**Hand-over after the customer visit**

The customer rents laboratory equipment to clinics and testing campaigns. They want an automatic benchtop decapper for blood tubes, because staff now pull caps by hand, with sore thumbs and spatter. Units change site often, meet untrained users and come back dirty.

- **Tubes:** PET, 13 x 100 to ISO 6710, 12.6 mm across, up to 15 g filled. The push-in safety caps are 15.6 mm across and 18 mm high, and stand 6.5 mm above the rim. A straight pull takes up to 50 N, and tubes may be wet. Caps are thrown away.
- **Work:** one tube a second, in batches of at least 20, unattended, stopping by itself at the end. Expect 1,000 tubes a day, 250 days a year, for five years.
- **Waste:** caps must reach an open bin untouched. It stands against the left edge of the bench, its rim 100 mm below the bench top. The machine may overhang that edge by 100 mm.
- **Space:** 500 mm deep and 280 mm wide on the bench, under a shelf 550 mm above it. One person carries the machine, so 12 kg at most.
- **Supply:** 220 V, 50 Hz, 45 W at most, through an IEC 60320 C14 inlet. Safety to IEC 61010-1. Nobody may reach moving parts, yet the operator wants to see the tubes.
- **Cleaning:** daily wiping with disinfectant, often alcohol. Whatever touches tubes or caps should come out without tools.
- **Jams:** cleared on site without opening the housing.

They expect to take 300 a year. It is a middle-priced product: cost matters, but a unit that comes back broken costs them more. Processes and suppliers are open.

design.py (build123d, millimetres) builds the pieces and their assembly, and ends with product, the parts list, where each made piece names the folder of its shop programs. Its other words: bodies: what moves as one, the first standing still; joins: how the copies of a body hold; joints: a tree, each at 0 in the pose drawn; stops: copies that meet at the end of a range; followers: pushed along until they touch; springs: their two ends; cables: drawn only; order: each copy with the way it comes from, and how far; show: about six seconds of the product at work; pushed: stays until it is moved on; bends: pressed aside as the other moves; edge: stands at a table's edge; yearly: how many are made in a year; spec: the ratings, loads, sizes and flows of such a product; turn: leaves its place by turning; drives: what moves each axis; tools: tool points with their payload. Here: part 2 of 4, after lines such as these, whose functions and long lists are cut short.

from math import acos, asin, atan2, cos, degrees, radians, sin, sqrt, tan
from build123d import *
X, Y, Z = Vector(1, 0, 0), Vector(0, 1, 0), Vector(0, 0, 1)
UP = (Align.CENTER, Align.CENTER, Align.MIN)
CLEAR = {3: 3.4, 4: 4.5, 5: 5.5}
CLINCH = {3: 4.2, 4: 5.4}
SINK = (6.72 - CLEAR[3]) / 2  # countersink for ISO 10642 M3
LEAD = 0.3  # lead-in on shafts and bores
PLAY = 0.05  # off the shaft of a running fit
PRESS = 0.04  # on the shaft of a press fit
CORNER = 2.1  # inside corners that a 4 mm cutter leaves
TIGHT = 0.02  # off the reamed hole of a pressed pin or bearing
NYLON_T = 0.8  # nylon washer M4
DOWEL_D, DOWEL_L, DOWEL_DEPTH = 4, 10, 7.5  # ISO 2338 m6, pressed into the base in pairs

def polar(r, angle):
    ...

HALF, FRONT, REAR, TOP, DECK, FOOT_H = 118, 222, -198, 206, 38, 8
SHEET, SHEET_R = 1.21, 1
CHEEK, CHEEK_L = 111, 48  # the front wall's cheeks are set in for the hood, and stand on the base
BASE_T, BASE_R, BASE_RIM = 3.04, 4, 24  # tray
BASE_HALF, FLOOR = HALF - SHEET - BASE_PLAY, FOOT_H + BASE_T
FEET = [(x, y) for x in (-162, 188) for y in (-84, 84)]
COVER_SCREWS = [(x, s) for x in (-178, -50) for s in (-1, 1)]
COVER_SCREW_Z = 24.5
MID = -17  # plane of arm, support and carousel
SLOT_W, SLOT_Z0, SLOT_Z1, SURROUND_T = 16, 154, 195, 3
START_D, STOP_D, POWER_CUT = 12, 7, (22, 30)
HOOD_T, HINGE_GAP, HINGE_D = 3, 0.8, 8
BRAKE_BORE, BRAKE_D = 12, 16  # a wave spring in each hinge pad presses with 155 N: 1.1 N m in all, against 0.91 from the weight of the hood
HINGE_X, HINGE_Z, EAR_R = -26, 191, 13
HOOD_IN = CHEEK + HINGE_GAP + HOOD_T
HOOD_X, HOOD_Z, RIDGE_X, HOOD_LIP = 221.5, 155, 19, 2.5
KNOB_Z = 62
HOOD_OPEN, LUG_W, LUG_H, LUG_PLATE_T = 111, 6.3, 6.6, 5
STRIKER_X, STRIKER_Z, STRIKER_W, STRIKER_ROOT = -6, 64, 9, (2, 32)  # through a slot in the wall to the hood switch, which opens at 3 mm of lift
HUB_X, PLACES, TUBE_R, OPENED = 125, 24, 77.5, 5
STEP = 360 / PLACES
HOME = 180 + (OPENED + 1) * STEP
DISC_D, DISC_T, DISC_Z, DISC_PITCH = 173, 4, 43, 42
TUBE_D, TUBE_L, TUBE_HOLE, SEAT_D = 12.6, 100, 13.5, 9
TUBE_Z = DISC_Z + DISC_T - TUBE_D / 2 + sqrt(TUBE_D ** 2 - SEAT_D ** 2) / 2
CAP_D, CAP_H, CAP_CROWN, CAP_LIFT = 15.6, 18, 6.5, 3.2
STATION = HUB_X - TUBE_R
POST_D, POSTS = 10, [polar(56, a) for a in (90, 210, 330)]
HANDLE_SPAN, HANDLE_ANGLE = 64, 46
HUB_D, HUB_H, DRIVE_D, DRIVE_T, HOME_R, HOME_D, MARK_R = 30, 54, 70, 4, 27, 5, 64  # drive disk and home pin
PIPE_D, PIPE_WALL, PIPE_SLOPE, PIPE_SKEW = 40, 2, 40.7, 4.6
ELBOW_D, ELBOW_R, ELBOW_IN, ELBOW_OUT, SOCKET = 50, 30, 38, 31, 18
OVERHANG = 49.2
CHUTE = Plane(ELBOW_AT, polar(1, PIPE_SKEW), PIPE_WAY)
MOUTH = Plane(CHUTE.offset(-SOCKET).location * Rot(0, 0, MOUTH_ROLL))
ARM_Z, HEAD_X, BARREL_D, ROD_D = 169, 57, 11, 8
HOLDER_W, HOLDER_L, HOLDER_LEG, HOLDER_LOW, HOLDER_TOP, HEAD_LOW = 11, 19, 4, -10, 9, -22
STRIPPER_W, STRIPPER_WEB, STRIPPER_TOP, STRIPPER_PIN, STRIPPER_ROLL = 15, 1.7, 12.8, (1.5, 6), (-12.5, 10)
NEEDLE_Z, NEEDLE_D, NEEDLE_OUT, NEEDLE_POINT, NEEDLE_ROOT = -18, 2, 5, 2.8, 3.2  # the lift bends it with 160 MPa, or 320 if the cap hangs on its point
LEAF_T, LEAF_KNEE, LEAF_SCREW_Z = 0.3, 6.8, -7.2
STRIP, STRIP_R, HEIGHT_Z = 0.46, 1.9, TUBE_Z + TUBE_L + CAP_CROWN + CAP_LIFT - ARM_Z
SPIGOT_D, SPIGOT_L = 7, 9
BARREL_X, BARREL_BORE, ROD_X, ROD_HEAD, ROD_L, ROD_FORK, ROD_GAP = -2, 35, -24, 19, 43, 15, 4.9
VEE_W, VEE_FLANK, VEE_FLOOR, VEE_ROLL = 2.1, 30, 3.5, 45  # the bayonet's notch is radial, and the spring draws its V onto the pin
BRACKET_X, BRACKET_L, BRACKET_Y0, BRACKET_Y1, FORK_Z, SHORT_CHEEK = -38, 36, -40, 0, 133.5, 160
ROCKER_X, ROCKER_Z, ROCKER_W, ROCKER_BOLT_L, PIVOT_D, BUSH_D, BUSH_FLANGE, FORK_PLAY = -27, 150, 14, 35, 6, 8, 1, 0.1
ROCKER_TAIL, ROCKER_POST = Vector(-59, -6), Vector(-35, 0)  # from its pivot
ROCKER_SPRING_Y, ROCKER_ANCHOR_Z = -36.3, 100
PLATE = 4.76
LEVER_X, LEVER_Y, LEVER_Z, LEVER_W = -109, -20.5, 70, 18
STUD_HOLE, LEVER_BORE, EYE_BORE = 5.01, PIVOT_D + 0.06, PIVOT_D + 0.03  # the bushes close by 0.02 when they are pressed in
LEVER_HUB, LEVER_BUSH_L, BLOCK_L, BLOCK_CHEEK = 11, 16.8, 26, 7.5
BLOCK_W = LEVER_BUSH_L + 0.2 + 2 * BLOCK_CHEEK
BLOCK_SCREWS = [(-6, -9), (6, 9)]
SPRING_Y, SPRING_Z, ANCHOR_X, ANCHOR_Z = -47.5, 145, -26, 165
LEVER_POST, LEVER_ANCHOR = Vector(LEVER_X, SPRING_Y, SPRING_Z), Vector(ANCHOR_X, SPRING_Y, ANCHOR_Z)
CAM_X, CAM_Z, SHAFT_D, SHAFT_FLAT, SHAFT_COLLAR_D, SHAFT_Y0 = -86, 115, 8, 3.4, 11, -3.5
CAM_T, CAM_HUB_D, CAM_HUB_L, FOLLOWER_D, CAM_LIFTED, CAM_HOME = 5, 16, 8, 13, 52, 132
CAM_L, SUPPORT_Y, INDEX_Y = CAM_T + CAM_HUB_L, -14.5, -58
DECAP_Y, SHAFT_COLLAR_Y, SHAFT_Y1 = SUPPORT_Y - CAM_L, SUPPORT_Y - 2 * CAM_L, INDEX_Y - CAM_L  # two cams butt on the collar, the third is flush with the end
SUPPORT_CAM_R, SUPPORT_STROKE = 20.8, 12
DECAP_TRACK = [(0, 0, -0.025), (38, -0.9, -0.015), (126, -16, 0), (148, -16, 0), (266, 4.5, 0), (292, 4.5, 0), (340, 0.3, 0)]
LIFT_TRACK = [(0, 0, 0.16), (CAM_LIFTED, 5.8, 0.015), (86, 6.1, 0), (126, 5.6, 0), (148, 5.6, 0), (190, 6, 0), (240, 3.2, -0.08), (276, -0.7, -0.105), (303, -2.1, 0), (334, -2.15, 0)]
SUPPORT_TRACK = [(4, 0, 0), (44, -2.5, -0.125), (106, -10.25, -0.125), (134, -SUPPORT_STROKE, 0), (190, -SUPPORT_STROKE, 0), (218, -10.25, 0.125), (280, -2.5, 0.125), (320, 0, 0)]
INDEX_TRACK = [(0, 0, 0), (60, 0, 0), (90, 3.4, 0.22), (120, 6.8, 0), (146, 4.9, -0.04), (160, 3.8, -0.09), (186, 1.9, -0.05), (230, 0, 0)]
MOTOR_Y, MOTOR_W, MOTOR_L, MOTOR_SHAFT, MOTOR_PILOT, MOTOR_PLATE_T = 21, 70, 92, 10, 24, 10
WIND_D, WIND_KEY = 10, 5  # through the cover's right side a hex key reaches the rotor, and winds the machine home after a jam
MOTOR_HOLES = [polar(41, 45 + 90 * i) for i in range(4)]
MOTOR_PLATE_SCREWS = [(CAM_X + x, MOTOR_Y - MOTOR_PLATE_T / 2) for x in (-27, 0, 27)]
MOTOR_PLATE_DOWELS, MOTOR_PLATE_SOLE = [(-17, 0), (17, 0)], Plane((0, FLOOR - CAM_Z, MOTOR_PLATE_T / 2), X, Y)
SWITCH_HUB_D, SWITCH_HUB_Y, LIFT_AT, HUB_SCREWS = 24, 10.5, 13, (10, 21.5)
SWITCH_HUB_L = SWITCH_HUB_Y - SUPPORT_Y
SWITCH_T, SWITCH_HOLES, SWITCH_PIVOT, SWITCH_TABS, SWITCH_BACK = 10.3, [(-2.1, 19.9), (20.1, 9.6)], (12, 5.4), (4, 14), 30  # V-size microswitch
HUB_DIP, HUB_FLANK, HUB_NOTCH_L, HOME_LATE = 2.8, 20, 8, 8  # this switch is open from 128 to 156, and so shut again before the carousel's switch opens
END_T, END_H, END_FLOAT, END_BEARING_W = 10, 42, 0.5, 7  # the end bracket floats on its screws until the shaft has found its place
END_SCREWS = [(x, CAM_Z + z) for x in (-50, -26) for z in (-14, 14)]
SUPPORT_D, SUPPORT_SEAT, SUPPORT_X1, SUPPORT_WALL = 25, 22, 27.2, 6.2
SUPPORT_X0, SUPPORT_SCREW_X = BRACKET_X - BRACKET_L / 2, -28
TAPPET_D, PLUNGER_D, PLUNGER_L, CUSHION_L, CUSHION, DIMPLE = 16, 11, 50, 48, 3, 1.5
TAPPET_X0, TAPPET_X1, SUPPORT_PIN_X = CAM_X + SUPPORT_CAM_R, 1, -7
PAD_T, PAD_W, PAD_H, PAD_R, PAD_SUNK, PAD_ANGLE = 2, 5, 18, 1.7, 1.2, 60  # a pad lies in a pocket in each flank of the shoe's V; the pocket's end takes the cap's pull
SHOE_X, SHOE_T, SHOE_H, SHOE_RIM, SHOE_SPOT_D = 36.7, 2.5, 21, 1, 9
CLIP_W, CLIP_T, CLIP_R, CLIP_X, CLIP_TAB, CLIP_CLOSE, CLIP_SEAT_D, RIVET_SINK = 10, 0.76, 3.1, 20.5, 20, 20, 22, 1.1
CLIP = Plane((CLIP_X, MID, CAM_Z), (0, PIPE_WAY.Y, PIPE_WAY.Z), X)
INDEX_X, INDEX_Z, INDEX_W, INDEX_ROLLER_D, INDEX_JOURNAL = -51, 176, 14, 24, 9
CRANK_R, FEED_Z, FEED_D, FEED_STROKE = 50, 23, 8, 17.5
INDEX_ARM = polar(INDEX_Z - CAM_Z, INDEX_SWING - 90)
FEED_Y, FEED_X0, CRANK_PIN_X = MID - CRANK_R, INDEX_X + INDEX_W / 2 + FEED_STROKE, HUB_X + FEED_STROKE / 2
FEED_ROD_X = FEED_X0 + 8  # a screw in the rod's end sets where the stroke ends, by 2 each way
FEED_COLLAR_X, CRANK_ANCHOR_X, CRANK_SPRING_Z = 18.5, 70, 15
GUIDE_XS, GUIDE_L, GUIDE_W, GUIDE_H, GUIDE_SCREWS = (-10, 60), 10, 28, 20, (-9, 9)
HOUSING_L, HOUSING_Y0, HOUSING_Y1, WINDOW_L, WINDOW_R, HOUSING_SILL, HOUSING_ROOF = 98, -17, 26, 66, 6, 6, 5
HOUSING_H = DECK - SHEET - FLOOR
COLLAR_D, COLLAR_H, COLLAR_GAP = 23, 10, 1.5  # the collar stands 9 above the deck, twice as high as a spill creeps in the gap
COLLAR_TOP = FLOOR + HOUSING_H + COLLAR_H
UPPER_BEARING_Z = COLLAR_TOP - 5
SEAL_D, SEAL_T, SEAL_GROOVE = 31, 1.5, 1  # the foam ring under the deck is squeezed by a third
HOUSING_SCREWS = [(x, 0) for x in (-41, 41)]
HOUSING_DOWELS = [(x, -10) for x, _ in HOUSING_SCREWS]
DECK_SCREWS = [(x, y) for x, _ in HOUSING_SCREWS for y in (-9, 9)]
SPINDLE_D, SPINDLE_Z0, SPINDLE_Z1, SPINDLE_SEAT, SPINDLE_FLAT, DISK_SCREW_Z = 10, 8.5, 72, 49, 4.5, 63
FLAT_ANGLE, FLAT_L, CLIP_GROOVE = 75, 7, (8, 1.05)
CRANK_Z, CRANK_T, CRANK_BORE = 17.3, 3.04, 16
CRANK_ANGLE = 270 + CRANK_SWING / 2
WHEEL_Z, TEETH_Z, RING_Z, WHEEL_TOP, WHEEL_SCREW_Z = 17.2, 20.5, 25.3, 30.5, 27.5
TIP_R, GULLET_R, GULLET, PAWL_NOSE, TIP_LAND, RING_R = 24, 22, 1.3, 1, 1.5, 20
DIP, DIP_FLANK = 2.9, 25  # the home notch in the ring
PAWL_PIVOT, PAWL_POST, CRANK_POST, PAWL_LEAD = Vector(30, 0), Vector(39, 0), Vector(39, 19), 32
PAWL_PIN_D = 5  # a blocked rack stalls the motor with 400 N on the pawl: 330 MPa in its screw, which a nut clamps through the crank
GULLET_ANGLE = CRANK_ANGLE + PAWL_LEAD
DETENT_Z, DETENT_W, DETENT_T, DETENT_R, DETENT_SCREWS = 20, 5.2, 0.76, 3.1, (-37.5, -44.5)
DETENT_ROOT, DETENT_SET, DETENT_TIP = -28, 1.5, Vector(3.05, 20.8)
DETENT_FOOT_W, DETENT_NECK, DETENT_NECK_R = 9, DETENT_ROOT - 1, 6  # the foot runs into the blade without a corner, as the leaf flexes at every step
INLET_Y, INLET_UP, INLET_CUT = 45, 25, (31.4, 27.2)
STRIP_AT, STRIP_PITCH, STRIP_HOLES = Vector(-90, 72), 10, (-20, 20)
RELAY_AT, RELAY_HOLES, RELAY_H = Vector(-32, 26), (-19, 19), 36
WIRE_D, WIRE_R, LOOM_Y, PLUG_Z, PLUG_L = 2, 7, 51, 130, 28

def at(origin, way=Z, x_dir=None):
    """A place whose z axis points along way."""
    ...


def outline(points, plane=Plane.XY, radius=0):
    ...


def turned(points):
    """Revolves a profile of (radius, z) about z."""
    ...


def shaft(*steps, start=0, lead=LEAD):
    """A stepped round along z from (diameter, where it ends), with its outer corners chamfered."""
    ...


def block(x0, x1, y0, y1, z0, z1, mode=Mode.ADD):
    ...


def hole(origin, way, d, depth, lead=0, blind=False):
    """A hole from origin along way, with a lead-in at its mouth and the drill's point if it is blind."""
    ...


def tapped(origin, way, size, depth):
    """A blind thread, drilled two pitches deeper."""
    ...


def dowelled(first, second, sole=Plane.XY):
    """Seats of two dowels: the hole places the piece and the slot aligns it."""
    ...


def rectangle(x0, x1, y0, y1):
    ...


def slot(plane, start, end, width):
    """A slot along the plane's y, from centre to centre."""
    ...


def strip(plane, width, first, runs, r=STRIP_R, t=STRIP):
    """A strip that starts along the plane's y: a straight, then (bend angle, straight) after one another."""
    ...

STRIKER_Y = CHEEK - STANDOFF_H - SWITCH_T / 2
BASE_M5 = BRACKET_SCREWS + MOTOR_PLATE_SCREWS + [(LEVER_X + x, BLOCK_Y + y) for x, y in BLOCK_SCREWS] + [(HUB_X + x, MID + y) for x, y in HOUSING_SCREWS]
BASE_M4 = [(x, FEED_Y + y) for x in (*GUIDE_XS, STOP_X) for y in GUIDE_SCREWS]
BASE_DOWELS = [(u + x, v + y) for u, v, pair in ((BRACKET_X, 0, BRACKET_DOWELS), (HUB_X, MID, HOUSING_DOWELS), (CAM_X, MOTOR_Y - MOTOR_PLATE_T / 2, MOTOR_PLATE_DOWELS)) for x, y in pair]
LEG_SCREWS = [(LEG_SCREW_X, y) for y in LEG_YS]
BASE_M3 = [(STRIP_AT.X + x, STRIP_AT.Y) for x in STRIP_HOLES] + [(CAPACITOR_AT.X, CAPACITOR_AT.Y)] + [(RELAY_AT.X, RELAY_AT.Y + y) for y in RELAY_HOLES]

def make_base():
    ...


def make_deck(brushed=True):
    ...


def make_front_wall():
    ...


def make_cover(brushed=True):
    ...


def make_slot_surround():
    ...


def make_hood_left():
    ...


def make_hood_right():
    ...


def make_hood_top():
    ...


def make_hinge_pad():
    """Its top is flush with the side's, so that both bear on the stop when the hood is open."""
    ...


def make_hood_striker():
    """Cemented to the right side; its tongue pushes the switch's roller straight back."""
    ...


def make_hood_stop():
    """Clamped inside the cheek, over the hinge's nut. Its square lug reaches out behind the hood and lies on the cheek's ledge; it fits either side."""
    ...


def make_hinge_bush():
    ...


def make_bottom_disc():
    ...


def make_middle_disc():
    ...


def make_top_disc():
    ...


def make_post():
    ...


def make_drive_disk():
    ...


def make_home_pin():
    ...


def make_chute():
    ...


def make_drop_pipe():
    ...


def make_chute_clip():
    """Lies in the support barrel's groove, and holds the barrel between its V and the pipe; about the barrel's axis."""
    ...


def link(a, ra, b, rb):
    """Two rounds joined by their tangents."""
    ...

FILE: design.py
def make_stripper_spring():
    low = LEAF_SCREW_Z - 4
    with BuildPart() as p:
        strip(Plane((0, 0, low), Y, X), STRIPPER_W, LEAF_KNEE - low, [(-40, 3)], 1.3, LEAF_T)
        chamfer(p.edges().filter_by(Axis.X).group_by(Axis.Z)[0], 2.5)
        hole((0, 0, 0), X, 6, LEAF_T)
        hole((0, 0, LEAF_SCREW_Z), X, 3.2, LEAF_T)
    return p.part


def make_height_spring():
    """Its foot lies on the cap all through the piercing stroke."""
    top = BARREL_D / 2
    with BuildPart() as p:
        strip(Plane((0, 0, top), Y, -X), HOLDER_W, top - HEIGHT_Z - STRIP_R - STRIP, [(-90, 4.5), (-40, 1)])
        hole((0, 0, 0), -X, SPIGOT_D + 0.3, STRIP)
    return p.part


def make_pull_lever():
    """About its pivot."""
    with BuildPart() as p:
        extrude(link(Vector(0, 0), LEVER_W / 2, Vector(0, ARM_Z - LEVER_Z), 6.5), PLATE)
        for z, d in ((LEVER_Z, 10), (CAM_Z, STUD_HOLE), (SPRING_Z, STUD_HOLE), (ARM_Z, 5)):
            hole((0, z - LEVER_Z, 0), Z, d, PLATE)
    return p.part


def make_lever_bush():
    with BuildPart() as p:
        shaft((14, LEVER_HUB), (10 + PRESS, LEVER_BUSH_L))
        hole((0, 0, LEVER_BUSH_L), -Z, LEVER_BORE, LEVER_BUSH_L, LEAD)
    return p.part


def make_lever_block():
    pivot, gap = LEVER_Z - FLOOR, BLOCK_W / 2 - BLOCK_CHEEK
    with BuildPart() as p:
        Box(BLOCK_L, BLOCK_W, pivot + 9, align=UP)
        extrude(outline(rectangle(-gap, gap, pivot - 16, pivot + 20), Plane.YZ, 5), BLOCK_L, both=True, mode=Mode.SUBTRACT)
        hole((0, BLOCK_W / 2, pivot), -Y, PIVOT_D - TIGHT, BLOCK_W, LEAD)
        for place in BLOCK_SCREWS:
            tapped((*place, 0), Z, 5, 11)
    return p.part


# ================================================================ camshaft


def make_motor_plate():
    """About the motor's axis; z runs from the motor toward the cams."""
    half, low = MOTOR_W / 2, FLOOR - CAM_Z
    with BuildPart() as p:
        block(-half, half, low, half, 0, MOTOR_PLATE_T)
        fillet(p.edges().filter_by(Axis.Z).group_by(Axis.Y)[-1], 5)
        hole((0, 0, 0), Z, MOTOR_PILOT, MOTOR_PLATE_T)
        for place in MOTOR_HOLES:
            hole(place, Z, CLEAR[5], MOTOR_PLATE_T)
        for x, y in SWITCH_HOLES:
            hole((-x, -y - SWITCH_HUB_D / 2, 0), Z, 3, MOTOR_PLATE_T)
        for x, _ in MOTOR_PLATE_SCREWS:
            tapped((x - CAM_X, low, MOTOR_PLATE_T / 2), Y, 5, 11)
        dowelled(*MOTOR_PLATE_DOWELS, MOTOR_PLATE_SOLE)
    return p.part


def make_end_bracket():
    with BuildPart() as p:
        extrude(outline(rectangle(-17, BRACKET_X + BRACKET_L / 2 - CAM_X, -END_H / 2, END_H / 2), radius=4), END_T)
        hole((0, 0, 0), Z, 18, END_T)
        hole((0, 0, END_T), -Z, 22 - TIGHT, END_BEARING_W, LEAD)  # seat of a 608 bearing
        for x, z in END_SCREWS:
            hole((x - CAM_X, z - CAM_Z, END_T), -Z, 5 + 2 * END_FLOAT, END_T)
            hole((x - CAM_X, z - CAM_Z, END_T), -Z, 10, 2)
        hole((ROCKER_X + ROCKER_POST.X - CAM_X, ROCKER_ANCHOR_Z - CAM_Z, 0), Z, STUD_HOLE, END_T)
    return p.part


def arcs_through(knots):
    """A closed outline through (point, way): two tangent arcs from each knot to the next."""
    with BuildSketch() as sketch:
        with BuildLine():
            for (a, u), (b, v) in zip(knots, knots[1:] + knots[:1]):
                along, bend = (b - a).dot(u + v), 2 - 2 * u.dot(v)
                tangent = (sqrt(along ** 2 + bend * (b - a).length ** 2) - along) / bend
                middle = (a + b + (u - v) * tangent) / 2
                TangentArc(a, middle, tangent=u)
                TangentArc(b, middle, tangent=-v)
        make_face()
    return sketch.sketch


def track(pivot, roller, rows, roller_d=FOLLOWER_D):
    """The outline that swings a roller about its pivot as the rows say."""
    knots = []
    for turn, swing, rate in rows:
        arm = roller.rotate(Axis.Z, -swing)
        centre = pivot + arm - Vector(CAM_X, CAM_Z)
        normal = (centre - arm * rate).normalized()
        knots.append(((centre - normal * roller_d / 2).rotate(Axis.Z, turn), normal.rotate(Axis.Z, turn + 90)))
    return arcs_through(knots)


def tappet_track(radius, rows):
    """The outline that moves a flat tappet from this radius as the rows say."""
    return arcs_through([(Vector(radius + travel, degrees(rate)).rotate(Axis.Z, turn), polar(1, turn + 90)) for turn, travel, rate in rows])


def home_notch(radius, dip, slope, plane):
    """A flat V for the roller of a home switch."""
    apex, flank = radius - dip, polar(11, 90 - slope)
    return outline([(apex, 0), (apex + flank.X, -flank.Y), (apex + 12, -flank.Y), (apex + 12, flank.Y), (apex + flank.X, flank.Y)], plane, 3.5)


def hub_notch():
    return home_notch(SWITCH_HUB_D / 2, HUB_DIP, HUB_FLANK, Plane.XY.rotated((0, 0, 270 + CAM_HOME + HOME_LATE)))


def make_switch_hub():
    """Couples motor and camshaft, and carries the home notch and the lift track."""
    with BuildPart() as p:
        shaft((SWITCH_HUB_D, LIFT_AT + CAM_T / 2), (CAM_HUB_D, SWITCH_HUB_L))
        with BuildSketch(Plane.XY.offset(LIFT_AT)):
            add(track(Vector(ROCKER_X, ROCKER_Z), ROCKER_TAIL, LIFT_TRACK))
        extrude(amount=CAM_T, dir=Z)
        hole((0, 0, 0), Z, SHAFT_D, SWITCH_HUB_L)
        hole((0, 0, 0), Z, MOTOR_SHAFT, SWITCH_HUB_Y - SHAFT_Y0, LEAD)
        for z in HUB_SCREWS:
            hole((0, 0, z), Y, 4, SWITCH_HUB_D)
        extrude(hub_notch(), HUB_NOTCH_L, dir=Z, mode=Mode.SUBTRACT)
    return p.part


SHAFT_COLLAR = (SHAFT_Y0 - SHAFT_COLLAR_Y, SHAFT_Y0 - BRACKET_Y0 + END_T - END_BEARING_W)
SHAFT_FLATS = ((0, SHAFT_COLLAR[0] - 1), (SHAFT_Y0 - INDEX_Y + CAM_T, SHAFT_Y0 - SHAFT_Y1))


def make_camshaft(stock=0):
    """The collar stops the cams on one side and the bearing on the other; stock is left on the seats."""
    with BuildPart() as p:
        shaft((SHAFT_D + 2 * stock, SHAFT_COLLAR[0]), (SHAFT_COLLAR_D, SHAFT_COLLAR[1]), (SHAFT_D + 2 * stock, SHAFT_Y0 - SHAFT_Y1))
        for flat in SHAFT_FLATS:
            block(-4, 4, SHAFT_FLAT, 5, *flat, Mode.SUBTRACT)
    return p.part


def cam(face):
    with BuildPart() as p:
        extrude(face, CAM_T, dir=Z)
        Cylinder(CAM_HUB_D / 2, CAM_L, align=UP)
        fillet(p.edges().filter_by_position(Axis.Z, CAM_T, CAM_T).sort_by_distance((0, 0, CAM_T))[0], 0.76)
        hole((0, 0, CAM_L), -Z, SHAFT_D + 0.02, CAM_L, LEAD)
        hole((0, 0, CAM_T + CAM_HUB_L / 2), Y, 4, CAM_HUB_D)
    return p.part


def make_support_cam():
    return cam(tappet_track(SUPPORT_CAM_R, SUPPORT_TRACK))


def make_decap_cam():
    return cam(track(Vector(LEVER_X, LEVER_Z), Vector(0, CAM_Z - LEVER_Z), DECAP_TRACK))


def make_index_cam():
    return cam(track(Vector(INDEX_X, INDEX_Z), INDEX_ARM, INDEX_TRACK, INDEX_ROLLER_D))


# ================================================================ tube support


def barrel_slot():
    """The cross pin runs in it and keeps the shoe upright."""
    pin = SUPPORT_PIN_X - SUPPORT_X0
    return slot(Plane.XZ, pin + CUSHION - SUPPORT_STROKE - 0.5, pin + CUSHION + 1, 3.2)


def tappet_slot():
    """Its ends limit the cushion's stroke."""
    pin = SUPPORT_PIN_X - TAPPET_X0
    return slot(Plane.XZ, pin - CUSHION + 0.1, pin + CUSHION - 0.1, 3.2)


CLIP_SEAT = [CLIP_X - SUPPORT_X0 + s * (CLIP_W / 2 + 0.2) for s in (-1, 1)]


def make_support_barrel():
    length = SUPPORT_X1 - SUPPORT_X0
    with BuildPart() as p:
        shaft((SUPPORT_SEAT - PLAY, BRACKET_L), (SUPPORT_D, length), lead=0.5)
        revolve(outline(rectangle(CLIP_SEAT_D / 2, SUPPORT_D, *CLIP_SEAT), Plane.XZ), Axis.Z, mode=Mode.SUBTRACT)
        hole((0, 0, 0), Z, PLUNGER_D, length)
        hole((0, 0, 0), Z, TAPPET_D, length - SUPPORT_WALL, LEAD)
        extrude(barrel_slot(), SUPPORT_D, mode=Mode.SUBTRACT)
        hole((SUPPORT_SEAT / 2, 0, SUPPORT_SCREW_X - SUPPORT_X0), -X, 4.2, DIMPLE)  # the set screw's tip keys the barrel
    return p.part


def make_tappet():
    length = TAPPET_X1 - TAPPET_X0
    with BuildPart() as p:
        shaft((TAPPET_D - 2 * PLAY, length))
        hole((0, 0, length), -Z, PLUNGER_D, TAPPET_X1 - SHOE_X + PLUNGER_L + CUSHION_L, LEAD)
        extrude(tappet_slot(), TAPPET_D, mode=Mode.SUBTRACT)
    return p.part


def make_plunger():
    """From its front face back."""
    with BuildPart() as p:
        shaft((PLUNGER_D - 0.08, 0), start=-PLUNGER_L)
        tapped((0, 0, 0), -Z, 3, 9)
        hole((0, -PLUNGER_D / 2, SUPPORT_PIN_X - SHOE_X), Y, 3 - TIGHT, PLUNGER_D)
    return p.part


SHOE_TUBE = Vector(0, STATION - SHOE_X)  # the tube's axis in the shoe's section


def pad_pocket(s):
    """The floor of the pocket in the left (-1) or right (1) flank."""
    way = Z.rotate(Axis.Y, -s * PAD_ANGLE)
    with BuildSketch(Plane(Z * SHOE_TUBE.Y - way * (TUBE_D / 2 + PAD_T), Y, way)) as sketch:
        RectangleRounded(PAD_H, PAD_W, PAD_R)
    return sketch.sketch


def shoe_spot_face():
    with BuildSketch(Plane.XY.offset(SHOE_T)) as sketch:
        Circle(SHOE_SPOT_D / 2)
    return sketch.sketch


def make_shoe():
    out, along = polar(1, PAD_ANGLE - 90), polar(1, PAD_ANGLE)
    back, face = (SHOE_TUBE + out * (TUBE_D / 2 + PAD_T + depth) + along * (PAD_W / 2 + SHOE_RIM) for depth in (SHOE_T, -PAD_SUNK))
    half = [back - along * back.Y / along.Y, back, face, face - along * (face.Y - SHOE_T) / along.Y]
    with BuildPart() as p:
        with BuildSketch(Plane.XZ) as sketch:
            Polygon(*half, *(Vector(-q.X, q.Y) for q in half[::-1]), align=None)
            fillet(sketch.vertices().group_by(Axis.Y)[1], 3)
        extrude(amount=SHOE_H / 2, both=True)
        for s in (-1, 1):
            extrude(pad_pocket(s), PAD_T, mode=Mode.SUBTRACT)
        extrude(shoe_spot_face(), SHOE_T, mode=Mode.SUBTRACT)
        hole((0, 0, SHOE_T), -Z, CLEAR[3], SHOE_T, SINK)
    return p.part


def make_pad():
    with BuildPart() as p:
        with BuildSketch():
            RectangleRounded(PAD_H, PAD_W, PAD_R)
        extrude(amount=PAD_T)
    return p.part


# ================================================================ index drive


def make_index_lever():
    with BuildPart() as p:
        extrude(link(Vector(0, 0), 9, Vector(0, FEED_Z - INDEX_Z), INDEX_W / 2), PLATE)
        hole((0, 0, 0), Z, INDEX_JOURNAL, PLATE)
        hole((0, CAM_Z - INDEX_Z, 0), Z, 5, PLATE)
    return p.part


SPACER_L = BRACKET_Y0 - FEED_Y + PLATE / 2 + 0.1


def make_index_spacer():
    with BuildPart() as p:
        shaft((14, SPACER_L - PLATE - 0.2), (INDEX_JOURNAL - PLAY, SPACER_L))
        hole((0, 0, 0), Z, 5.2, SPACER_L)
    return p.part


def make_index_roller():
    with BuildPart() as p:
        shaft((INDEX_ROLLER_D, 7.7))
        hole((0, 0, 7.7), -Z, PIVOT_D + 0.1, 7.7, LEAD)
    return p.part


def rod_block(d):
    with BuildPart() as p:
        Box(GUIDE_L, GUIDE_W, GUIDE_H, align=UP)
        chamfer(p.edges().filter_by(Axis.X).group_by(Axis.Z)[-1], 4)
        hole((GUIDE_L / 2, 0, FEED_Z - FLOOR), -X, d, GUIDE_L, LEAD)
        for y in GUIDE_SCREWS:
            tapped((0, y, 0), Z, 4, 10.5)
    return p.part


def make_guide_block():
    return rod_block(FEED_D + 0.1)


def make_stop_block():
    return rod_block(4)


def make_feed_rod():
    length = CRANK_PIN_X - 2.5 - FEED_ROD_X
    with BuildPart() as p:
        shaft((FEED_D, length - 8), (4.5, length))
        tapped((0, 0, 0), Z, 4, 9.5)
        hole((0, -FEED_D / 2, FEED_COLLAR_X - FEED_ROD_X), Y, 3 - TIGHT, FEED_D)
    return p.part


def housing_window():
    return outline(rectangle(-WINDOW_L / 2, WINDOW_L / 2, HOUSING_SILL, HOUSING_H - HOUSING_ROOF), Plane.XZ, WINDOW_R)


def make_carousel_housing():
    with BuildPart() as p:
        extrude(outline(rectangle(-HOUSING_L / 2, HOUSING_L / 2, HOUSING_Y0, HOUSING_Y1), radius=1), HOUSING_H)
        hole((0, 0, HOUSING_H), -Z, SEAL_D + 0.3, SEAL_GROOVE)
        Cylinder(COLLAR_D / 2, HOUSING_H + COLLAR_H, align=UP)  # with the foam ring it keeps spills out
        extrude(housing_window(), HOUSING_L, both=True, mode=Mode.SUBTRACT)
        hole((0, 0, 0), Z, 17, HOUSING_H + COLLAR_H)
        hole((0, 0, 0), Z, 19 - TIGHT, 5, LEAD)  # seats of two sealed 6800 bearings
        hole((0, 0, HOUSING_H + COLLAR_H), -Z, 19 - TIGHT, 5, LEAD)
        for place in HOUSING_SCREWS:
            tapped((*place, 0), Z, 5, 11)
        dowelled(*HOUSING_DOWELS)
        for place in DECK_SCREWS:
            tapped((*place, HOUSING_H), -Z, 4, 8.5)
        for x in DETENT_SCREWS:
            tapped((x, HOUSING_Y1, DETENT_Z - FLOOR), -Y, 3, 7)
    return p.part


def make_spindle():
    """Heights are from the base's top."""
    with BuildPart() as p:
        shaft((SPINDLE_D, COLLAR_TOP - FLOOR), (12.6, SPINDLE_SEAT - FLOOR), (SPINDLE_D - 0.02, SPINDLE_Z1 - FLOOR), start=SPINDLE_Z0 - FLOOR)
        revolve(outline(rectangle(CLIP_GROOVE[0] / 2, 6, -CLIP_GROOVE[1], 0), Plane.XZ), Axis.Z, mode=Mode.SUBTRACT)  # DIN 6799 8
        for z in (WHEEL_SCREW_Z, DISK_SCREW_Z):
            block(-5, 5, -6, -SPINDLE_FLAT, z - FLOOR - FLAT_L / 2, z - FLOOR + FLAT_L / 2, Mode.SUBTRACT)
    return p.part


def tooth(angle):
    """Corners of the tooth gap whose gullet lies at angle: top and foot of the ramp, bottom, foot and top of the driven face."""
    turn, centre = lambda v: v.rotate(Axis.Z, angle), Vector(GULLET_R, 0)
    face = degrees(asin(GULLET / TIP_R))
    crest = polar(TIP_R, face - STEP + TIP_LAND)
    ramp = degrees(atan2((crest - centre).Y, (crest - centre).X) - acos(GULLET / (crest - centre).length))
    return [turn(v) for v in (crest, centre + polar(GULLET, ramp), centre - X * GULLET, centre + Y * GULLET, polar(TIP_R, face))]


def wheel_notch():
    """It ends within one step each way."""
    return home_notch(RING_R, DIP, DIP_FLANK, Plane.XY.rotated((0, 0, HOME - 90)).offset(RING_Z - WHEEL_Z))


def make_ratchet_wheel():
    with BuildPart() as p:
        with BuildSketch(Plane.XY.offset(TEETH_Z - WHEEL_Z)):
            with BuildLine():
                for i in range(PLACES):
                    crest, ramp, bottom, root, tip = tooth(GULLET_ANGLE + i * STEP)
                    Line(crest, ramp)
                    ThreePointArc(ramp, bottom, root)
                    Line(root, tip)
                    RadiusArc(tip, tooth(GULLET_ANGLE + (i + 1) * STEP)[0], -TIP_R)
            make_face()
        extrude(amount=RING_Z - TEETH_Z, dir=Z)
        Cylinder((CRANK_BORE - PLAY) / 2, TEETH_Z - WHEEL_Z, align=UP)
        with Locations((0, 0, RING_Z - WHEEL_Z)):
            Cylinder(RING_R, WHEEL_TOP - RING_Z, align=UP)
        hole((0, 0, WHEEL_TOP - WHEEL_Z), -Z, SPINDLE_D + 0.02, WHEEL_TOP - WHEEL_Z, LEAD)
        hole((0, 0, WHEEL_SCREW_Z - WHEEL_Z), polar(1, FLAT_ANGLE), 4, RING_R)
        extrude(wheel_notch(), WHEEL_TOP - RING_Z, dir=Z, mode=Mode.SUBTRACT)
    return p.part

def make_crank():
    with BuildPart() as p:
        with BuildSketch():
            add(link(Vector(0, 0), 13, Vector(CRANK_R, 0), 6))
            add(link(PAWL_POST, 6, CRANK_POST, 4.5))
            Circle(CRANK_BORE / 2, mode=Mode.SUBTRACT)
        extrude(amount=CRANK_T)
        hole(PAWL_PIVOT, Z, 4, CRANK_T)
        hole(CRANK_POST, Z, 2.5, CRANK_T)
        hole((CRANK_R, 0), Z, 5, CRANK_T)
    return p.part


def pawl_nose():
    """The nose lies in the gullet, against the driven face."""
    return polar(GULLET_R, PAWL_LEAD) + polar(GULLET - PAWL_NOSE, PAWL_LEAD + 120) - PAWL_PIVOT


def make_pawl():
    nose = pawl_nose()
    elbow = nose + polar(5.5, PAWL_LEAD - 32)
    with BuildPart() as p:
        with BuildSketch() as sketch:
            add(link(Vector(0, 0), 4.8, elbow, 2.2))
            add(link(elbow, 2.2, nose, PAWL_NOSE))
            add(link(Vector(0, 0), 4.8, PAWL_POST - PAWL_PIVOT, 3))
            for corner in (elbow + Vector(-2.5, -2.5), Vector(3.7, 3.7)):
                fillet(sketch.vertices().sort_by_distance(corner)[0], CORNER)
        extrude(amount=PLATE)
        hole((0, 0, 0), Z, PAWL_PIN_D, PLATE)
        hole(PAWL_POST - PAWL_PIVOT, Z, 2.5, PLATE)
    return p.part


def make_detent_leaf():
    """About the spindle. Its V sits between two teeth with 8 N; the slots let it be set until the tube stands under the head."""
    start, root = -HOUSING_L / 2, Vector(DETENT_ROOT, HOUSING_Y1)
    arm, flank = polar(1, -DETENT_SET), polar(1, -45)
    long, short = (abs((DETENT_TIP - root).cross(way).Z / arm.cross(flank).Z) for way in (flank, arm))
    heel, knee = (DETENT_R * tan(radians(angle / 2)) for angle in (DETENT_SET, 45 - DETENT_SET))
    plane = Plane((start, HOUSING_Y1, 0), Z, Y)
    runs = [(-DETENT_SET, long - heel - knee), (DETENT_SET - 45, short - knee - DETENT_R - DETENT_T), (90, 2.5)]
    with BuildPart() as p:
        strip(plane, DETENT_W, DETENT_ROOT - start - heel, runs, DETENT_R, DETENT_T)
        with BuildSketch(plane):
            Rectangle(DETENT_FOOT_W, DETENT_NECK - start, align=(Align.CENTER, Align.MIN))
            with Locations((0, DETENT_NECK - start)), GridLocations(DETENT_W + 2 * DETENT_NECK_R, 0, 2, 1):
                Circle(DETENT_NECK_R, mode=Mode.SUBTRACT)
        extrude(amount=DETENT_T)
        for screw in DETENT_SCREWS:
            extrude(slot(plane, screw - start - 1, screw - start + 1, 3.2), DETENT_T, mode=Mode.SUBTRACT)
    return p.part


# ================================================================ coil springs: wire, outside, active coils, free and fitted length, ends

NECK = {2.5: 1.2, 5: 2.8}  # DIN 1469 spring pins
FEED_SEAT = FEED_COLLAR_X + 1.5 + 1.6
LEVER_SPRING = (1.3, 13, 30, 61, (LEVER_ANCHOR - LEVER_POST).length - 5, "hooks")  # 8 to 24 N, 740 MPa in its hooks
ROCKER_SPRING = (0.7, 6, 31, 32, ROCKER_Z - ROCKER_ANCHOR_Z - 5, "hooks")  # 6 to 9 N; the height spring lands on the cap with 3
PAWL_SPRING = (0.4, 3.6, 17, 13.3, (CRANK_POST - PAWL_POST).length - 2.5, "hooks")
CRANK_SPRING = (0.5, 4.5, 48, 32, CRANK_PIN_X - 2.5 - CRANK_ANCHOR_X - 1.25, "hooks")
HEAD_SPRING = (0.9, 7, 6, 18, BARREL_X + BARREL_BORE - ROD_X - ROD_L, "closed")  # its last coil is wound wide and stays in the barrel
CUSHION_SPRING = (1.8, 10, 19, 60.5, CUSHION_L, "closed")  # 97 N at rest, 128 on a tube (107 once pads and rack have given 2), 158 at the slot's end
RETURN_SPRING = (1.2, 14.5, 6, 42, SUPPORT_X1 - SUPPORT_WALL - TAPPET_X1, "closed")  # 28 N draw the V off the tube
FEED_SPRING = (1, 11, 18, 77, GUIDE_XS[1] - GUIDE_L / 2 - FEED_SEAT, "closed")


def coil(wire, outer, _coils, _free, fitted, _ends):
    with BuildPart() as p:
        Cylinder(outer / 2, fitted, align=UP)
        Hole(outer / 2 - wire)
    return p.part


def make_lever_spring():
    return coil(*LEVER_SPRING)


def make_rocker_spring():
    return coil(*ROCKER_SPRING)


def make_pawl_spring():
    return coil(*PAWL_SPRING)


def make_crank_spring():
    return coil(*CRANK_SPRING)


def make_head_spring():
    return coil(*HEAD_SPRING)


def make_cushion_spring():
    return coil(*CUSHION_SPRING)


def make_return_spring():
    return coil(*RETURN_SPRING)


def make_feed_spring():
    return coil(*FEED_SPRING)


# ================================================================ bought parts

KEY = {3: 2.5, 4: 3, 5: 4}


def socket(top, across, depth):
    with BuildSketch(Plane.XY.offset(top)) as sketch:
        RegularPolygon(across / 2, 6, major_radius=False)
    extrude(sketch.sketch, -depth, mode=Mode.SUBTRACT)


def hexagon(across, z0, z1):
    with BuildSketch(Plane.XY.offset(z0)) as sketch:
        RegularPolygon(across / 2, 6, major_radius=False)
    extrude(sketch.sketch, z1 - z0)


def shank(d, length):
    return [(d / 2, 0), (d / 2, 0.12 * d - length), (0.38 * d, -length), (0, -length)]


def make_cap_screw(d, length):
    r = {3: 5.5, 4: 7, 5: 8.5}[d] / 2
    with BuildPart() as p:
        turned([(0, d), (0.9 * r, d), (r, 0.9 * d), (r, 0), *shank(d, length)])
        socket(d, KEY[d], 0.55 * d)
    return p.part


def make_button_screw(d, length):
    r, k = 0.95 * d, 0.55 * d
    with BuildPart() as p:
        turned([(0, k), (0.42 * r, k), (0.72 * r, 0.75 * k), (0.91 * r, 0.4 * k), (r, 0.15 * k), (r, 0), *shank(d, length)])
        socket(k, {3: 2, 4: 2.5}[d], 0.6 * k)
    return p.part


def make_pan_screw(d, length):
    r, k = {3: (2.8, 2.4), 4: (4, 3.1)}[d]
    with BuildPart() as p:
        turned([(0, k), (0.57 * r, k), (0.88 * r, 0.75 * k), (r, 0.45 * k), (r, 0), *shank(d, length)])
        with Locations((0, 0, k)), PolarLocations(0, 2, angular_range=180):
            Box(d, 0.2 * d, 1.2 * k, mode=Mode.SUBTRACT)
    return p.part


def make_sunk_screw(d, length):
    with BuildPart() as p:
        turned([(0, 0), (1.12 * d, 0), (d / 2, -0.62 * d), *shank(d, length)[1:]])
        socket(0, d - 1, 0.43 * d)
    return p.part


def make_set_screw(d, length):
    with BuildPart() as p:
        turned([(0, 0), *shank(d, length)])
        socket(0, d / 2, 1.9)
    return p.part


def make_stud(d, length):
    with BuildPart() as p:
        turned([(0, 0), *shank(d, length)])
    return p.part


def make_hex_screw(length):
    with BuildPart() as p:
        turned([(0, 0), *shank(4, length)])
        hexagon(7, 0, 2.8)
    return p.part


SHOULDER = {5: (9, 4, 4, 8), 6: (10, 4.5, 5, 9.5)}  # the trade's sizes after ISO 7379: head, its height, thread, its length


def make_shoulder_screw(d, length):
    head, k, thread, reach = SHOULDER[d]
    with BuildPart() as p:
        shaft((thread, -length), (d - 0.04, 0), (head, k), start=-length - reach, lead=0.1)
        socket(k, d / 2, 0.55 * k)
    return p.part


def make_nut(d, insert=0):
    across, height = {4: (7, 3.2), 5: (8, 4.7)}[d]
    with BuildPart() as p:
        hexagon(across, 0, height)
        Cylinder(0.45 * across, height + insert, align=UP)
        Hole(d / 2)
    return p.part


def make_slotted_nut():
    """DIN 546 M3."""
    with BuildPart() as p:
        shaft((6, 2.5), lead=0.2)
        Hole(1.5)
        block(-3, 3, -0.6, 0.6, 1.5, 2.5, Mode.SUBTRACT)
    return p.part


def make_ring(bore, outside, t):
    with BuildPart() as p:
        Cylinder(outside / 2, t, align=UP)
        Hole(bore / 2)
    return p.part


def make_clinch_nut(d):
    with BuildPart() as p:
        Cylinder({3: 6.3, 4: 7.9}[d] / 2, d / 2, align=UP)
        Cylinder(CLINCH[d] / 2, 1.8)
        Hole(d / 2)
    return p.part


def make_pin(d, length):
    with BuildPart() as p:
        shaft((d, length), lead=d / 10)
    return p.part


def make_spring_pin(d, length):
    """DIN 1469, about the middle of its neck."""
    with BuildPart() as p:
        shaft((d, -0.16 * d), (NECK[d], 0.16 * d), (d, 0.6 * d), start=0.6 * d - length, lead=d / 20)
    return p.part


def make_e_clip():
    with BuildPart() as p:
        add(make_ring(8, 16, 1))
        block(0, 9, -3.3, 3.3, 0, 1, Mode.SUBTRACT)
    return p.part


def make_rivet():
    """As set: the flat head lies sunk in the pipe's bore, the tail is upset on the clip."""
    grip = CLIP_T + PIPE_WALL
    with BuildPart() as p:
        turned([(0, 1.5), (1.6, 1.3), (2.4, 0), (1.5, 0), (1.5, RIVET_SINK - grip), (1.5 + RIVET_SINK, -grip), (0, -grip)])
    return p.part


def make_cam_follower():
    with BuildPart() as p:
        shaft((5, 0), (9.5, 0.5), (FOLLOWER_D, 9.5), (9.5, 10), start=-13, lead=0.2)
        socket(10, 3, 3)
    return p.part


def make_foot():
    with BuildPart() as p:
        turned([(0, -FOOT_H), (8.5, -FOOT_H), (10, 0), (2, 0), (2, 7), (0, 7)])
    return p.part


def make_knob():
    with BuildPart() as p:
        with BuildSketch(Plane.XZ):
            with BuildLine():
                Polyline((0, 24), (0, 0), (6.5, 0), (6.5, 2))
                ThreePointArc((6.5, 2), (3.5, 10), (10, 17))
                ThreePointArc((10, 17), (12, 19.5), (10, 22))
                RadiusArc((10, 22), (0, 24), -26)
            make_face()
        revolve(axis=Axis.Z)
        hole((0, 0, 0), Z, 4, 9)
    return p.part


def make_handle():
    end, top = HANDLE_SPAN / 2 + 5, 16
    with BuildPart() as p:
        bow = [(-end, top - 3), (8 - end, top), (end - 8, top), (end, top - 3)]
        extrude(outline(bow + [(x, z - 3) for x, z in bow[::-1]], Plane.XZ, 0.8), 4, both=True)
        with GridLocations(HANDLE_SPAN, 0, 2, 1):
            Cylinder(3.3, top - 3, align=UP)
            Cylinder(2, 8, align=UP, mode=Mode.SUBTRACT)
    return p.part


ELBOW_WAY = Vector(0, sin(radians(45)), -cos(radians(45)))
ELBOW_END = Z * -ELBOW_IN + ELBOW_WAY * ELBOW_OUT


def make_elbow():
    with BuildPart() as p:
        with BuildLine() as path:
            FilletPolyline((0, 0, 0), (0, 0, -ELBOW_IN), ELBOW_END, radius=ELBOW_R)
        with BuildSketch():
            Circle(ELBOW_D / 2)
            Circle(PIPE_D / 2 - PIPE_WALL, mode=Mode.SUBTRACT)
        sweep(path=path.line)
        hole((0, 0, 0), -Z, PIPE_D + 0.1, SOCKET, 0.5)
        hole(ELBOW_END, -ELBOW_WAY, PIPE_D + 0.1, SOCKET, 0.5)
    return p.part


def test_tube(d, z0, z1, mode=Mode.ADD):
    with BuildSketch(Plane.XZ) as sketch:
        with BuildLine():
            Polyline((d / 2, z0 + d / 2), (d / 2, z1), (0, z1), (0, z0))
            CenterArc((0, z0 + d / 2), d / 2, 270, 90)
        make_face()
    revolve(sketch.sketch, Axis.Z, mode=mode)


def make_tube():
    with BuildPart() as p:
        test_tube(TUBE_D, 0, TUBE_L)
        test_tube(TUBE_D - 2, 1, TUBE_L, Mode.SUBTRACT)
    return p.part


def make_label():
    with BuildPart() as p:
        revolve(outline(rectangle(TUBE_D / 2, TUBE_D / 2 + 0.15, 26, 76), Plane.XZ), Axis.Z, 280)
    return p.part


def make_sample():
    with BuildPart() as p:
        test_tube(TUBE_D - 2.04, 1.02, 24)
    return p.part


def make_cap(pierced=False):
    """Stopper and shield, about the tube's rim."""
    r, low = CAP_D / 2, CAP_CROWN - CAP_H
    with BuildPart() as p:
        turned([(0, -7), (TUBE_D / 2 - 1.6, -7), (TUBE_D / 2 - 1, -5), (TUBE_D / 2 - 1, 0), (r - 1, 0), (r - 1, low), (r, low),
                (r, CAP_CROWN - 1), (r - 1, CAP_CROWN), (3, CAP_CROWN), (2.5, CAP_CROWN - 1), (0, CAP_CROWN - 1)])
        if pierced:
            hole((r, 0, ARM_Z + NEEDLE_Z - TUBE_Z - TUBE_L - CAP_LIFT), -X, NEEDLE_D, NEEDLE_OUT)
    return p.part


def make_motor():
    """About its flange; the shaft points along z."""
    with BuildPart() as p:
        with BuildSketch():
            RectangleRounded(MOTOR_W, MOTOR_W, 5)
        extrude(amount=-40)
        shaft((MOTOR_W - 1, -1), (MOTOR_PILOT - PLAY, 3), start=-MOTOR_L, lead=0.5)
        hole((0, 0, 3), -Z, MOTOR_SHAFT + PLAY, 23)
        socket(-MOTOR_L, WIND_KEY, -WIND_KEY)
        revolve(outline(rectangle(4.5, 5, -MOTOR_L, WIND_KEY - MOTOR_L), Plane.XZ), Axis.Z, mode=Mode.SUBTRACT)
        for place in MOTOR_HOLES:
            hole(place, -Z, 5, 12)
    return p.part


def make_motor_shaft():
    with BuildPart() as p:
        shaft((MOTOR_SHAFT - 0.02, MOTOR_Y - SHAFT_Y0 - 0.5), start=-20)
        block(-5, 5, 4, 6, 8, 30, Mode.SUBTRACT)
    return p.part


def make_microswitch():
    """About the point where its roller bears."""
    middle = SWITCH_T / 2
    with BuildPart() as p:
        extrude(outline(rectangle(-4.9, 22.9, 6.8, 22.7), radius=2), SWITCH_T)
        block(-1.4, 1.4, 5.4, 6.8, middle - 2, middle + 2)
        for z in (middle - 3.1, middle + 2.1):
            block(10, 14, 4.3, 6.8, z, z + 1)
        hole(SWITCH_PIVOT, Z, 1.3, SWITCH_T)
        for x in SWITCH_TABS:  # only the common and the normally open tab, both at its back
            block(x - 0.4, x + 0.4, 22, SWITCH_BACK, middle - 2.4, middle + 2.4)
        with Locations(*SWITCH_HOLES):
            Hole(1.55)
    return p.part


def make_switch_lever():
    with BuildPart() as p:
        extrude(outline([(0, 3.6), (12, 5.1), (12, 5.7), (0, 4.3)], Plane.XY.offset(SWITCH_T / 2)), 2, both=True)
        for place, r, length in (((0, 2.4), 2.4, 4.8), (SWITCH_PIVOT, 0.6, 6.2)):
            with Locations((*place, SWITCH_T / 2)):
                Cylinder(r, length)
    return p.part


def tabs(places, z0, z1):
    for x, y in places:
        block(x - 0.4, x + 0.4, y - 1.4, y + 1.4, z0, z1)


POWER_TABS, BUTTON_TABS, TAB_DEPTH = [(x, y) for x in (-5, 5) for y in (-7, 7)], [(-2, 0), (2, 0)], 24


def make_power_switch():
    with BuildPart() as p:
        block(-POWER_CUT[0] / 2, POWER_CUT[0] / 2, -POWER_CUT[1] / 2, POWER_CUT[1] / 2, -17, 0)
        extrude(outline(rectangle(-13, 13, -16.5, 16.5), radius=1), 2)
        block(-9.6, 9.6, -12.6, 12.6, -6, 2, Mode.SUBTRACT)
        for s in (-1, 1):
            y = s * POWER_CUT[1] / 2
            extrude(outline([(y, -SHEET - 0.05), (y + s * 0.6, -SHEET - 0.05), (y, -SHEET - 8)], Plane.YZ), 5, both=True)
        tabs(POWER_TABS, -TAB_DEPTH, -17)
    return p.part


def make_power_rocker():
    with BuildPart() as p:
        extrude(outline([(-12, -1), (11, -5), (12, 2.5), (1, 3.5), (-10, 8.5)], Plane.YZ, 0.6), 9.55, both=True)
    return p.part


def make_button_body(d, bezel):
    with BuildPart() as p:
        shaft((d, 0), (bezel, 2.5), start=-18)
        hole((0, 0, 2.5), -Z, d - 3, 8)
        tabs(BUTTON_TABS, -TAB_DEPTH, -18)
    return p.part


def make_button(d, cap):
    with BuildPart() as p:
        shaft((d - 3.05, 4), (cap, 7), start=-3, lead=0.9)
    return p.part


def make_ring_nut(d):
    with BuildPart() as p:
        hexagon(d + 3, 0, 2.5)
        Hole(d / 2)
    return p.part


INLET_TABS = [(-7, 0), (7, 0), (0, 6)]  # live, neutral, earth
CAPACITOR_TABS = [(0, -14), (0, -33)]
RELAY_TABS = [(6, 9), (-6, 9), (6, -9), (-6, -9)]  # two of the contact, two of the coil


def make_inlet():
    with BuildPart() as p:
        Box(*INLET_CUT, 18, align=UP)
        extrude(outline(rectangle(-17.2, 17.2, -15.2, 15.2), radius=2), -2.5)
        extrude(outline([(-12, -5), (12, -5), (12, 6), (7, 11), (-7, 11), (-12, 6)], Plane.XY.offset(-2.5)), 17, dir=Z, mode=Mode.SUBTRACT)
        block(-12, 12, -13, -7, -3.3, -2.5)
        for s in (-1, 1):
            x = s * INLET_CUT[0] / 2
            extrude(outline([(x, BASE_T + 0.05), (x + s * 0.6, BASE_T + 0.05), (x, BASE_T + 8)], Plane.XZ), 4, both=True)
        tabs(INLET_TABS, 1, TAB_DEPTH)
    return p.part


def make_terminal_strip():
    with BuildPart() as p:
        Box(6 * STRIP_PITCH, 20, 6, align=UP)
        with GridLocations(STRIP_PITCH, 0, 6, 1):
            Box(4, 20, 14, align=UP)
        with Locations(*((x, 0) for x in STRIP_HOLES)):
            Hole(1.6)
    return p.part


def make_cable_clip():
    with BuildPart() as p:
        Box(14, 20, 1.5, align=UP)
        extrude(outline(rectangle(-8, 8, 0, 13), Plane.YZ, 2.5), 3, both=True)
        extrude(outline(rectangle(-6.5, 6.5, 1.5, 11.5), Plane.YZ, 1), 3, both=True, mode=Mode.SUBTRACT)
    return p.part


def make_relay():
    with BuildPart() as p:
        Box(12, 46, 2, align=UP)
        extrude(outline(rectangle(-11, 11, -14, 14), radius=1), RELAY_H)
        with Locations(*((0, y) for y in RELAY_HOLES)):
            Hole(1.75)
        tabs(RELAY_TABS, RELAY_H, RELAY_H + 7)
    return p.part


def make_panel_plug():
    with BuildPart() as p:
        Box(24, 20, 1.5, align=UP)
        block(-PLUG_L / 2, 5, -6.5, 6.5, 1, 10)
        block(5, PLUG_L / 2, -5, 5, 2, 8.5)
        block(0, PLUG_L / 2 - 2, -1.5, 1.5, 8, 12)
    return p.part


def make_capacitor():
    """About the hole in its lug."""
    with BuildPart() as p:
        Box(10, 12, 2, align=UP)
        extrude(outline(rectangle(-7, 7, -42, -5), radius=1.5), 25)
        Hole(1.7)
        tabs(CAPACITOR_TABS, 25, 32)
    return p.part


# ================================================================ assembly


BENCH = Pos(0, 0, OVERHANG)


def on(origin, way=Z, x_dir=None):
    """A place measured from the bench top."""
    return BENCH * at(origin, way, x_dir)


def point(place):
    return list(Vector(place) + Z * OVERHANG)


def hub(place, z):
    """A point given about the carousel's axis."""
    return Vector(HUB_X, MID, z) + Vector(place)


def on_crank(place, z):
    return hub(place.rotate(Axis.Z, CRANK_ANGLE), z)


def on_rocker(place, y):
    return Vector(ROCKER_X + place.X, MID + y, ROCKER_Z + place.Y)


def head(x, z, y=0):
    return Vector(HEAD_X + x, MID + y, ARM_Z + z)


TUBES = [polar(TUBE_R, 180 - i * STEP) for i in range(PLACES)]  # in the order in which they reach the head
LEVER_OUT, PAWL_Z = LEVER_Y - PLATE, CRANK_Z + CRANK_T + 0.1
PAWL_SPRING_Z = PAWL_Z + PLATE + 2.6
BAYONET_WAY, SPRING_WAY = Y.rotate(Axis.X, -90 - VEE_ROLL), (LEVER_ANCHOR - LEVER_POST).normalized()
ROCKER_HOOK = on_rocker(ROCKER_POST, ROCKER_SPRING_Y - MID)
ROCKER_ANCHOR = Vector(ROCKER_HOOK.X, ROCKER_SPRING_Y, ROCKER_ANCHOR_Z)
ROLLER_AT = Vector(INDEX_X + INDEX_ARM.X, FEED_Y + PLATE / 2, INDEX_Z + INDEX_ARM.Y)
PAD_WAYS = [polar(1, s * PAD_ANGLE) for s in (-1, 1)]

if __name__ == "__main__":
    tube, label, sample, cap, post, pad_plate = make_tube(), make_label(), make_sample(), make_cap(), make_post(), make_hinge_pad()
    assembly = Compound(children=[
        BENCH * make_base(),  # Base-1
        BENCH * make_deck(),  # Deck-1
        BENCH * make_front_wall(),  # Front wall-1
        BENCH * make_cover(),  # Cover-1
        on((-SHEET, MID, (SLOT_Z0 + SLOT_Z1) / 2), -X) * make_slot_surround(),  # Slot surround-1
        *[on((x, y, FOOT_H)) * make_foot() for x, y in FEET],  # Foot
        *[on((x, y, FLOOR)) * make_clinch_nut(4) for x, y in FEET],  # Clinch nut M4
        *[on((x, y, FOOT_H), -Z) * make_clinch_nut(4) for x, y in LEG_SCREWS],  # Clinch nut M4
        *[on((HINGE_X, s * (CHEEK - SHEET), HINGE_Z), -s * Y) * make_clinch_nut(4) for s in (-1, 1)],  # Clinch nut M4
        *[on((x, s * (BASE_HALF - BASE_T), COVER_SCREW_Z), -s * Y) * make_clinch_nut(3) for x, s in COVER_SCREWS],  # Clinch nut M3
        *[on((x, y, FOOT_H), -Z) * make_clinch_nut(3) for x, y in BASE_M3],  # Clinch nut M3
        *[on((x, s * HALF, COVER_SCREW_Z), s * Y) * make_button_screw(3, 8) for x, s in COVER_SCREWS],  # Cover screw
        *[on(hub(place, DECK)) * make_ring(4.3, 9, NYLON_T) for place in DECK_SCREWS],  # Nylon washer
        *[on(hub(place, DECK + NYLON_T)) * make_button_screw(4, 8) for place in DECK_SCREWS],  # Deck screw
        *[on((x, y, FLOOR + SHEET)) * make_button_screw(4, 8) for x, y in LEG_SCREWS],  # Deck screw
        *[on((x, y, FOOT_H), -Z) * make_cap_screw(5, 12) for x, y in BASE_M5],  # Frame screw
        *[on((x, y, FOOT_H), -Z) * make_cap_screw(4, 12) for x, y in BASE_M4],  # Block screw
        *[on((x, y, FOOT_H)) * make_pin(DOWEL_D, DOWEL_L) for x, y in BASE_DOWELS],  # Base dowel

        on((HOOD_X, 0, DECK)) * make_hood_top(),  # Hood top-1
        on((HINGE_X, -HOOD_IN, HINGE_Z), -Y) * make_hood_left(),  # Hood left-1
        on((HINGE_X, HOOD_IN + HOOD_T, HINGE_Z), -Y) * make_hood_right(),  # Hood right-1
        *[on((HINGE_X, y, HINGE_Z), -Y) * pad_plate for y in (HOOD_T - HOOD_IN, HOOD_IN)],  # Hinge pad
        on((0, STRIKER_Y, STRIKER_Z - HOOD_T / 2)) * make_hood_striker(),  # Hood striker-1
        *[on((HINGE_X, s * CHEEK, HINGE_Z), s * Y) * make_hinge_bush() for s in (-1, 1)],  # Hinge bush
        *[on((HINGE_X, s * CHEEK, HINGE_Z), s * Y) * make_ring(BRAKE_BORE, BRAKE_D, HINGE_GAP + HOOD_T) for s in (-1, 1)],  # Hinge spring
        *[on((HINGE_X, s * (HOOD_IN + HOOD_T + 1), HINGE_Z), s * Y) * make_pan_screw(4, 20) for s in (-1, 1)],  # Hinge screw
        *[on((HINGE_X, s * (CHEEK - SHEET), HINGE_Z), s * Y, X.rotate(Axis.Y, -HOOD_OPEN - 45)) * make_hood_stop() for s in (-1, 1)],  # Hood stop
        *[on((HINGE_X, s * (CHEEK - SHEET - LUG_PLATE_T), HINGE_Z), -s * Y) * make_nut(4, 1.8) for s in (-1, 1)],  # Lock nut M4
        on((HOOD_X, 0, KNOB_Z), X) * make_knob(),  # Knob-1
        on((HOOD_X - HOOD_T, 0, KNOB_Z), -X) * make_ring(4.3, 9, NYLON_T),  # Nylon washer-5
        on((HOOD_X - HOOD_T - NYLON_T, 0, KNOB_Z), -X) * make_button_screw(4, 10),  # Grip screw-1

        on(hub((0, 0), DISC_Z)) * make_bottom_disc(),  # Bottom disc-1
        on(hub((0, 0), DISC_Z + DISC_PITCH)) * make_middle_disc(),  # Middle disc-1
        on(hub((0, 0), DISC_Z + 2 * DISC_PITCH)) * make_top_disc(),  # Top disc-1
        *[on(hub(place, DISC_Z + DISC_T + level * DISC_PITCH)) * post for level in (0, 1) for place in POSTS],  # Post
        *[on(hub(place, DISC_Z + DISC_PITCH + DISC_T / 2 + 8)) * make_stud(3, 16) for place in POSTS],  # Post stud
        *[on(hub(place, z), way) * make_sunk_screw(3, 10) for z, way in ((DISC_Z, -Z), (DISC_Z + 2 * DISC_PITCH + DISC_T, Z)) for place in POSTS],  # Sunk screw
        on(hub((0, 0), DISC_Z + 2 * DISC_PITCH + DISC_T), Z, polar(1, HANDLE_ANGLE)) * make_handle(),  # Handle-1
        *[on(hub(polar(s * HANDLE_SPAN / 2, HANDLE_ANGLE), DISC_Z + 2 * DISC_PITCH), -Z) * make_button_screw(4, 10) for s in (-1, 1)],  # Grip screw
        *[on(hub(place, TUBE_Z)) * tube for place in TUBES],  # Tube
        *[on(hub(place, TUBE_Z)) * sample for place in TUBES],  # Sample
        *[on(hub(place, TUBE_Z), Z, place.rotate(Axis.Z, -140)) * label for place in TUBES],  # Label
        on(hub(TUBES[0], TUBE_Z + TUBE_L + CAP_LIFT)) * make_cap(True),  # Pierced cap-1
        *[on(hub(place, TUBE_Z + TUBE_L)) * cap for place in TUBES[1:PLACES - OPENED]],  # Cap

        on(hub((0, 0), FLOOR)) * make_carousel_housing(),  # Carousel housing-1
        on(hub((0, 0), DECK - SHEET - SEAL_GROOVE)) * make_ring(COLLAR_D, SEAL_D, SEAL_T),  # Deck seal-1
        *[on(hub((0, 0), z)) * make_ring(13, 19, 5) for z in (FLOOR, UPPER_BEARING_Z)],  # Spindle bearing outer
        *[on(hub((0, 0), z)) * make_ring(10, 12.9, 5) for z in (FLOOR, UPPER_BEARING_Z)],  # Spindle bearing inner
        on(hub((0, 0), FLOOR), Z, polar(1, FLAT_ANGLE + 90)) * make_spindle(),  # Spindle-1
        on(hub((0, 0), FLOOR - 1)) * make_e_clip(),  # Spindle clip-1
        on(hub((0, 0), DISC_Z)) * make_drive_disk(),  # Drive disk-1
        on(hub(polar(HOME_R, HOME), DISC_Z)) * make_home_pin(),  # Home pin-1
        on(hub(polar(HOME_R, HOME), DISC_Z - DRIVE_T + 0.05), -Z) * make_sunk_screw(2.5, 10),  # Pin screw-1
        on(hub((0, 0), WHEEL_Z)) * make_ratchet_wheel(),  # Ratchet wheel-1
        *[on(hub(polar(SPINDLE_FLAT + 8, FLAT_ANGLE), z), polar(1, FLAT_ANGLE), Z) * make_set_screw(4, 8) for z in (WHEEL_SCREW_Z, DISK_SCREW_Z)],  # Long set screw
        on(hub((0, 0), CRANK_Z), Z, polar(1, CRANK_ANGLE)) * make_crank(),  # Crank-1
        on(on_crank(PAWL_PIVOT, PAWL_Z), Z, polar(1, CRANK_ANGLE)) * make_pawl(),  # Pawl-1
        on(on_crank(PAWL_PIVOT, CRANK_Z + CRANK_T + 5)) * make_shoulder_screw(PAWL_PIN_D, 5),  # Pawl screw-1
        on(on_crank(PAWL_PIVOT, CRANK_Z), -Z) * make_nut(4),  # Pawl nut-1
        on(on_crank(PAWL_POST, PAWL_SPRING_Z)) * make_spring_pin(2.5, 8),  # Spring post-1
        on(on_crank(CRANK_POST, PAWL_SPRING_Z)) * make_spring_pin(2.5, 12),  # Crank post-1
        on(on_crank(PAWL_POST + Y * 1.25, PAWL_SPRING_Z), polar(1, CRANK_ANGLE + 90), Z) * make_pawl_spring(),  # Pawl spring-1
        on(hub((0, 0), DETENT_Z)) * make_detent_leaf(),  # Detent leaf-1
        *[on(hub((x, HOUSING_Y1 + DETENT_T), DETENT_Z), Y) * make_pan_screw(3, 5) for x in DETENT_SCREWS],  # Leaf screw

        BENCH * MOUTH.location * make_chute(),  # Chute-1
        BENCH * CHUTE.location * make_elbow(),  # Elbow-1
        BENCH * CHUTE.location * at(ELBOW_END - ELBOW_WAY * SOCKET, ELBOW_WAY, -X) * make_drop_pipe(),  # Drop pipe-1
        BENCH * CLIP.location * make_chute_clip(),  # Chute clip-1
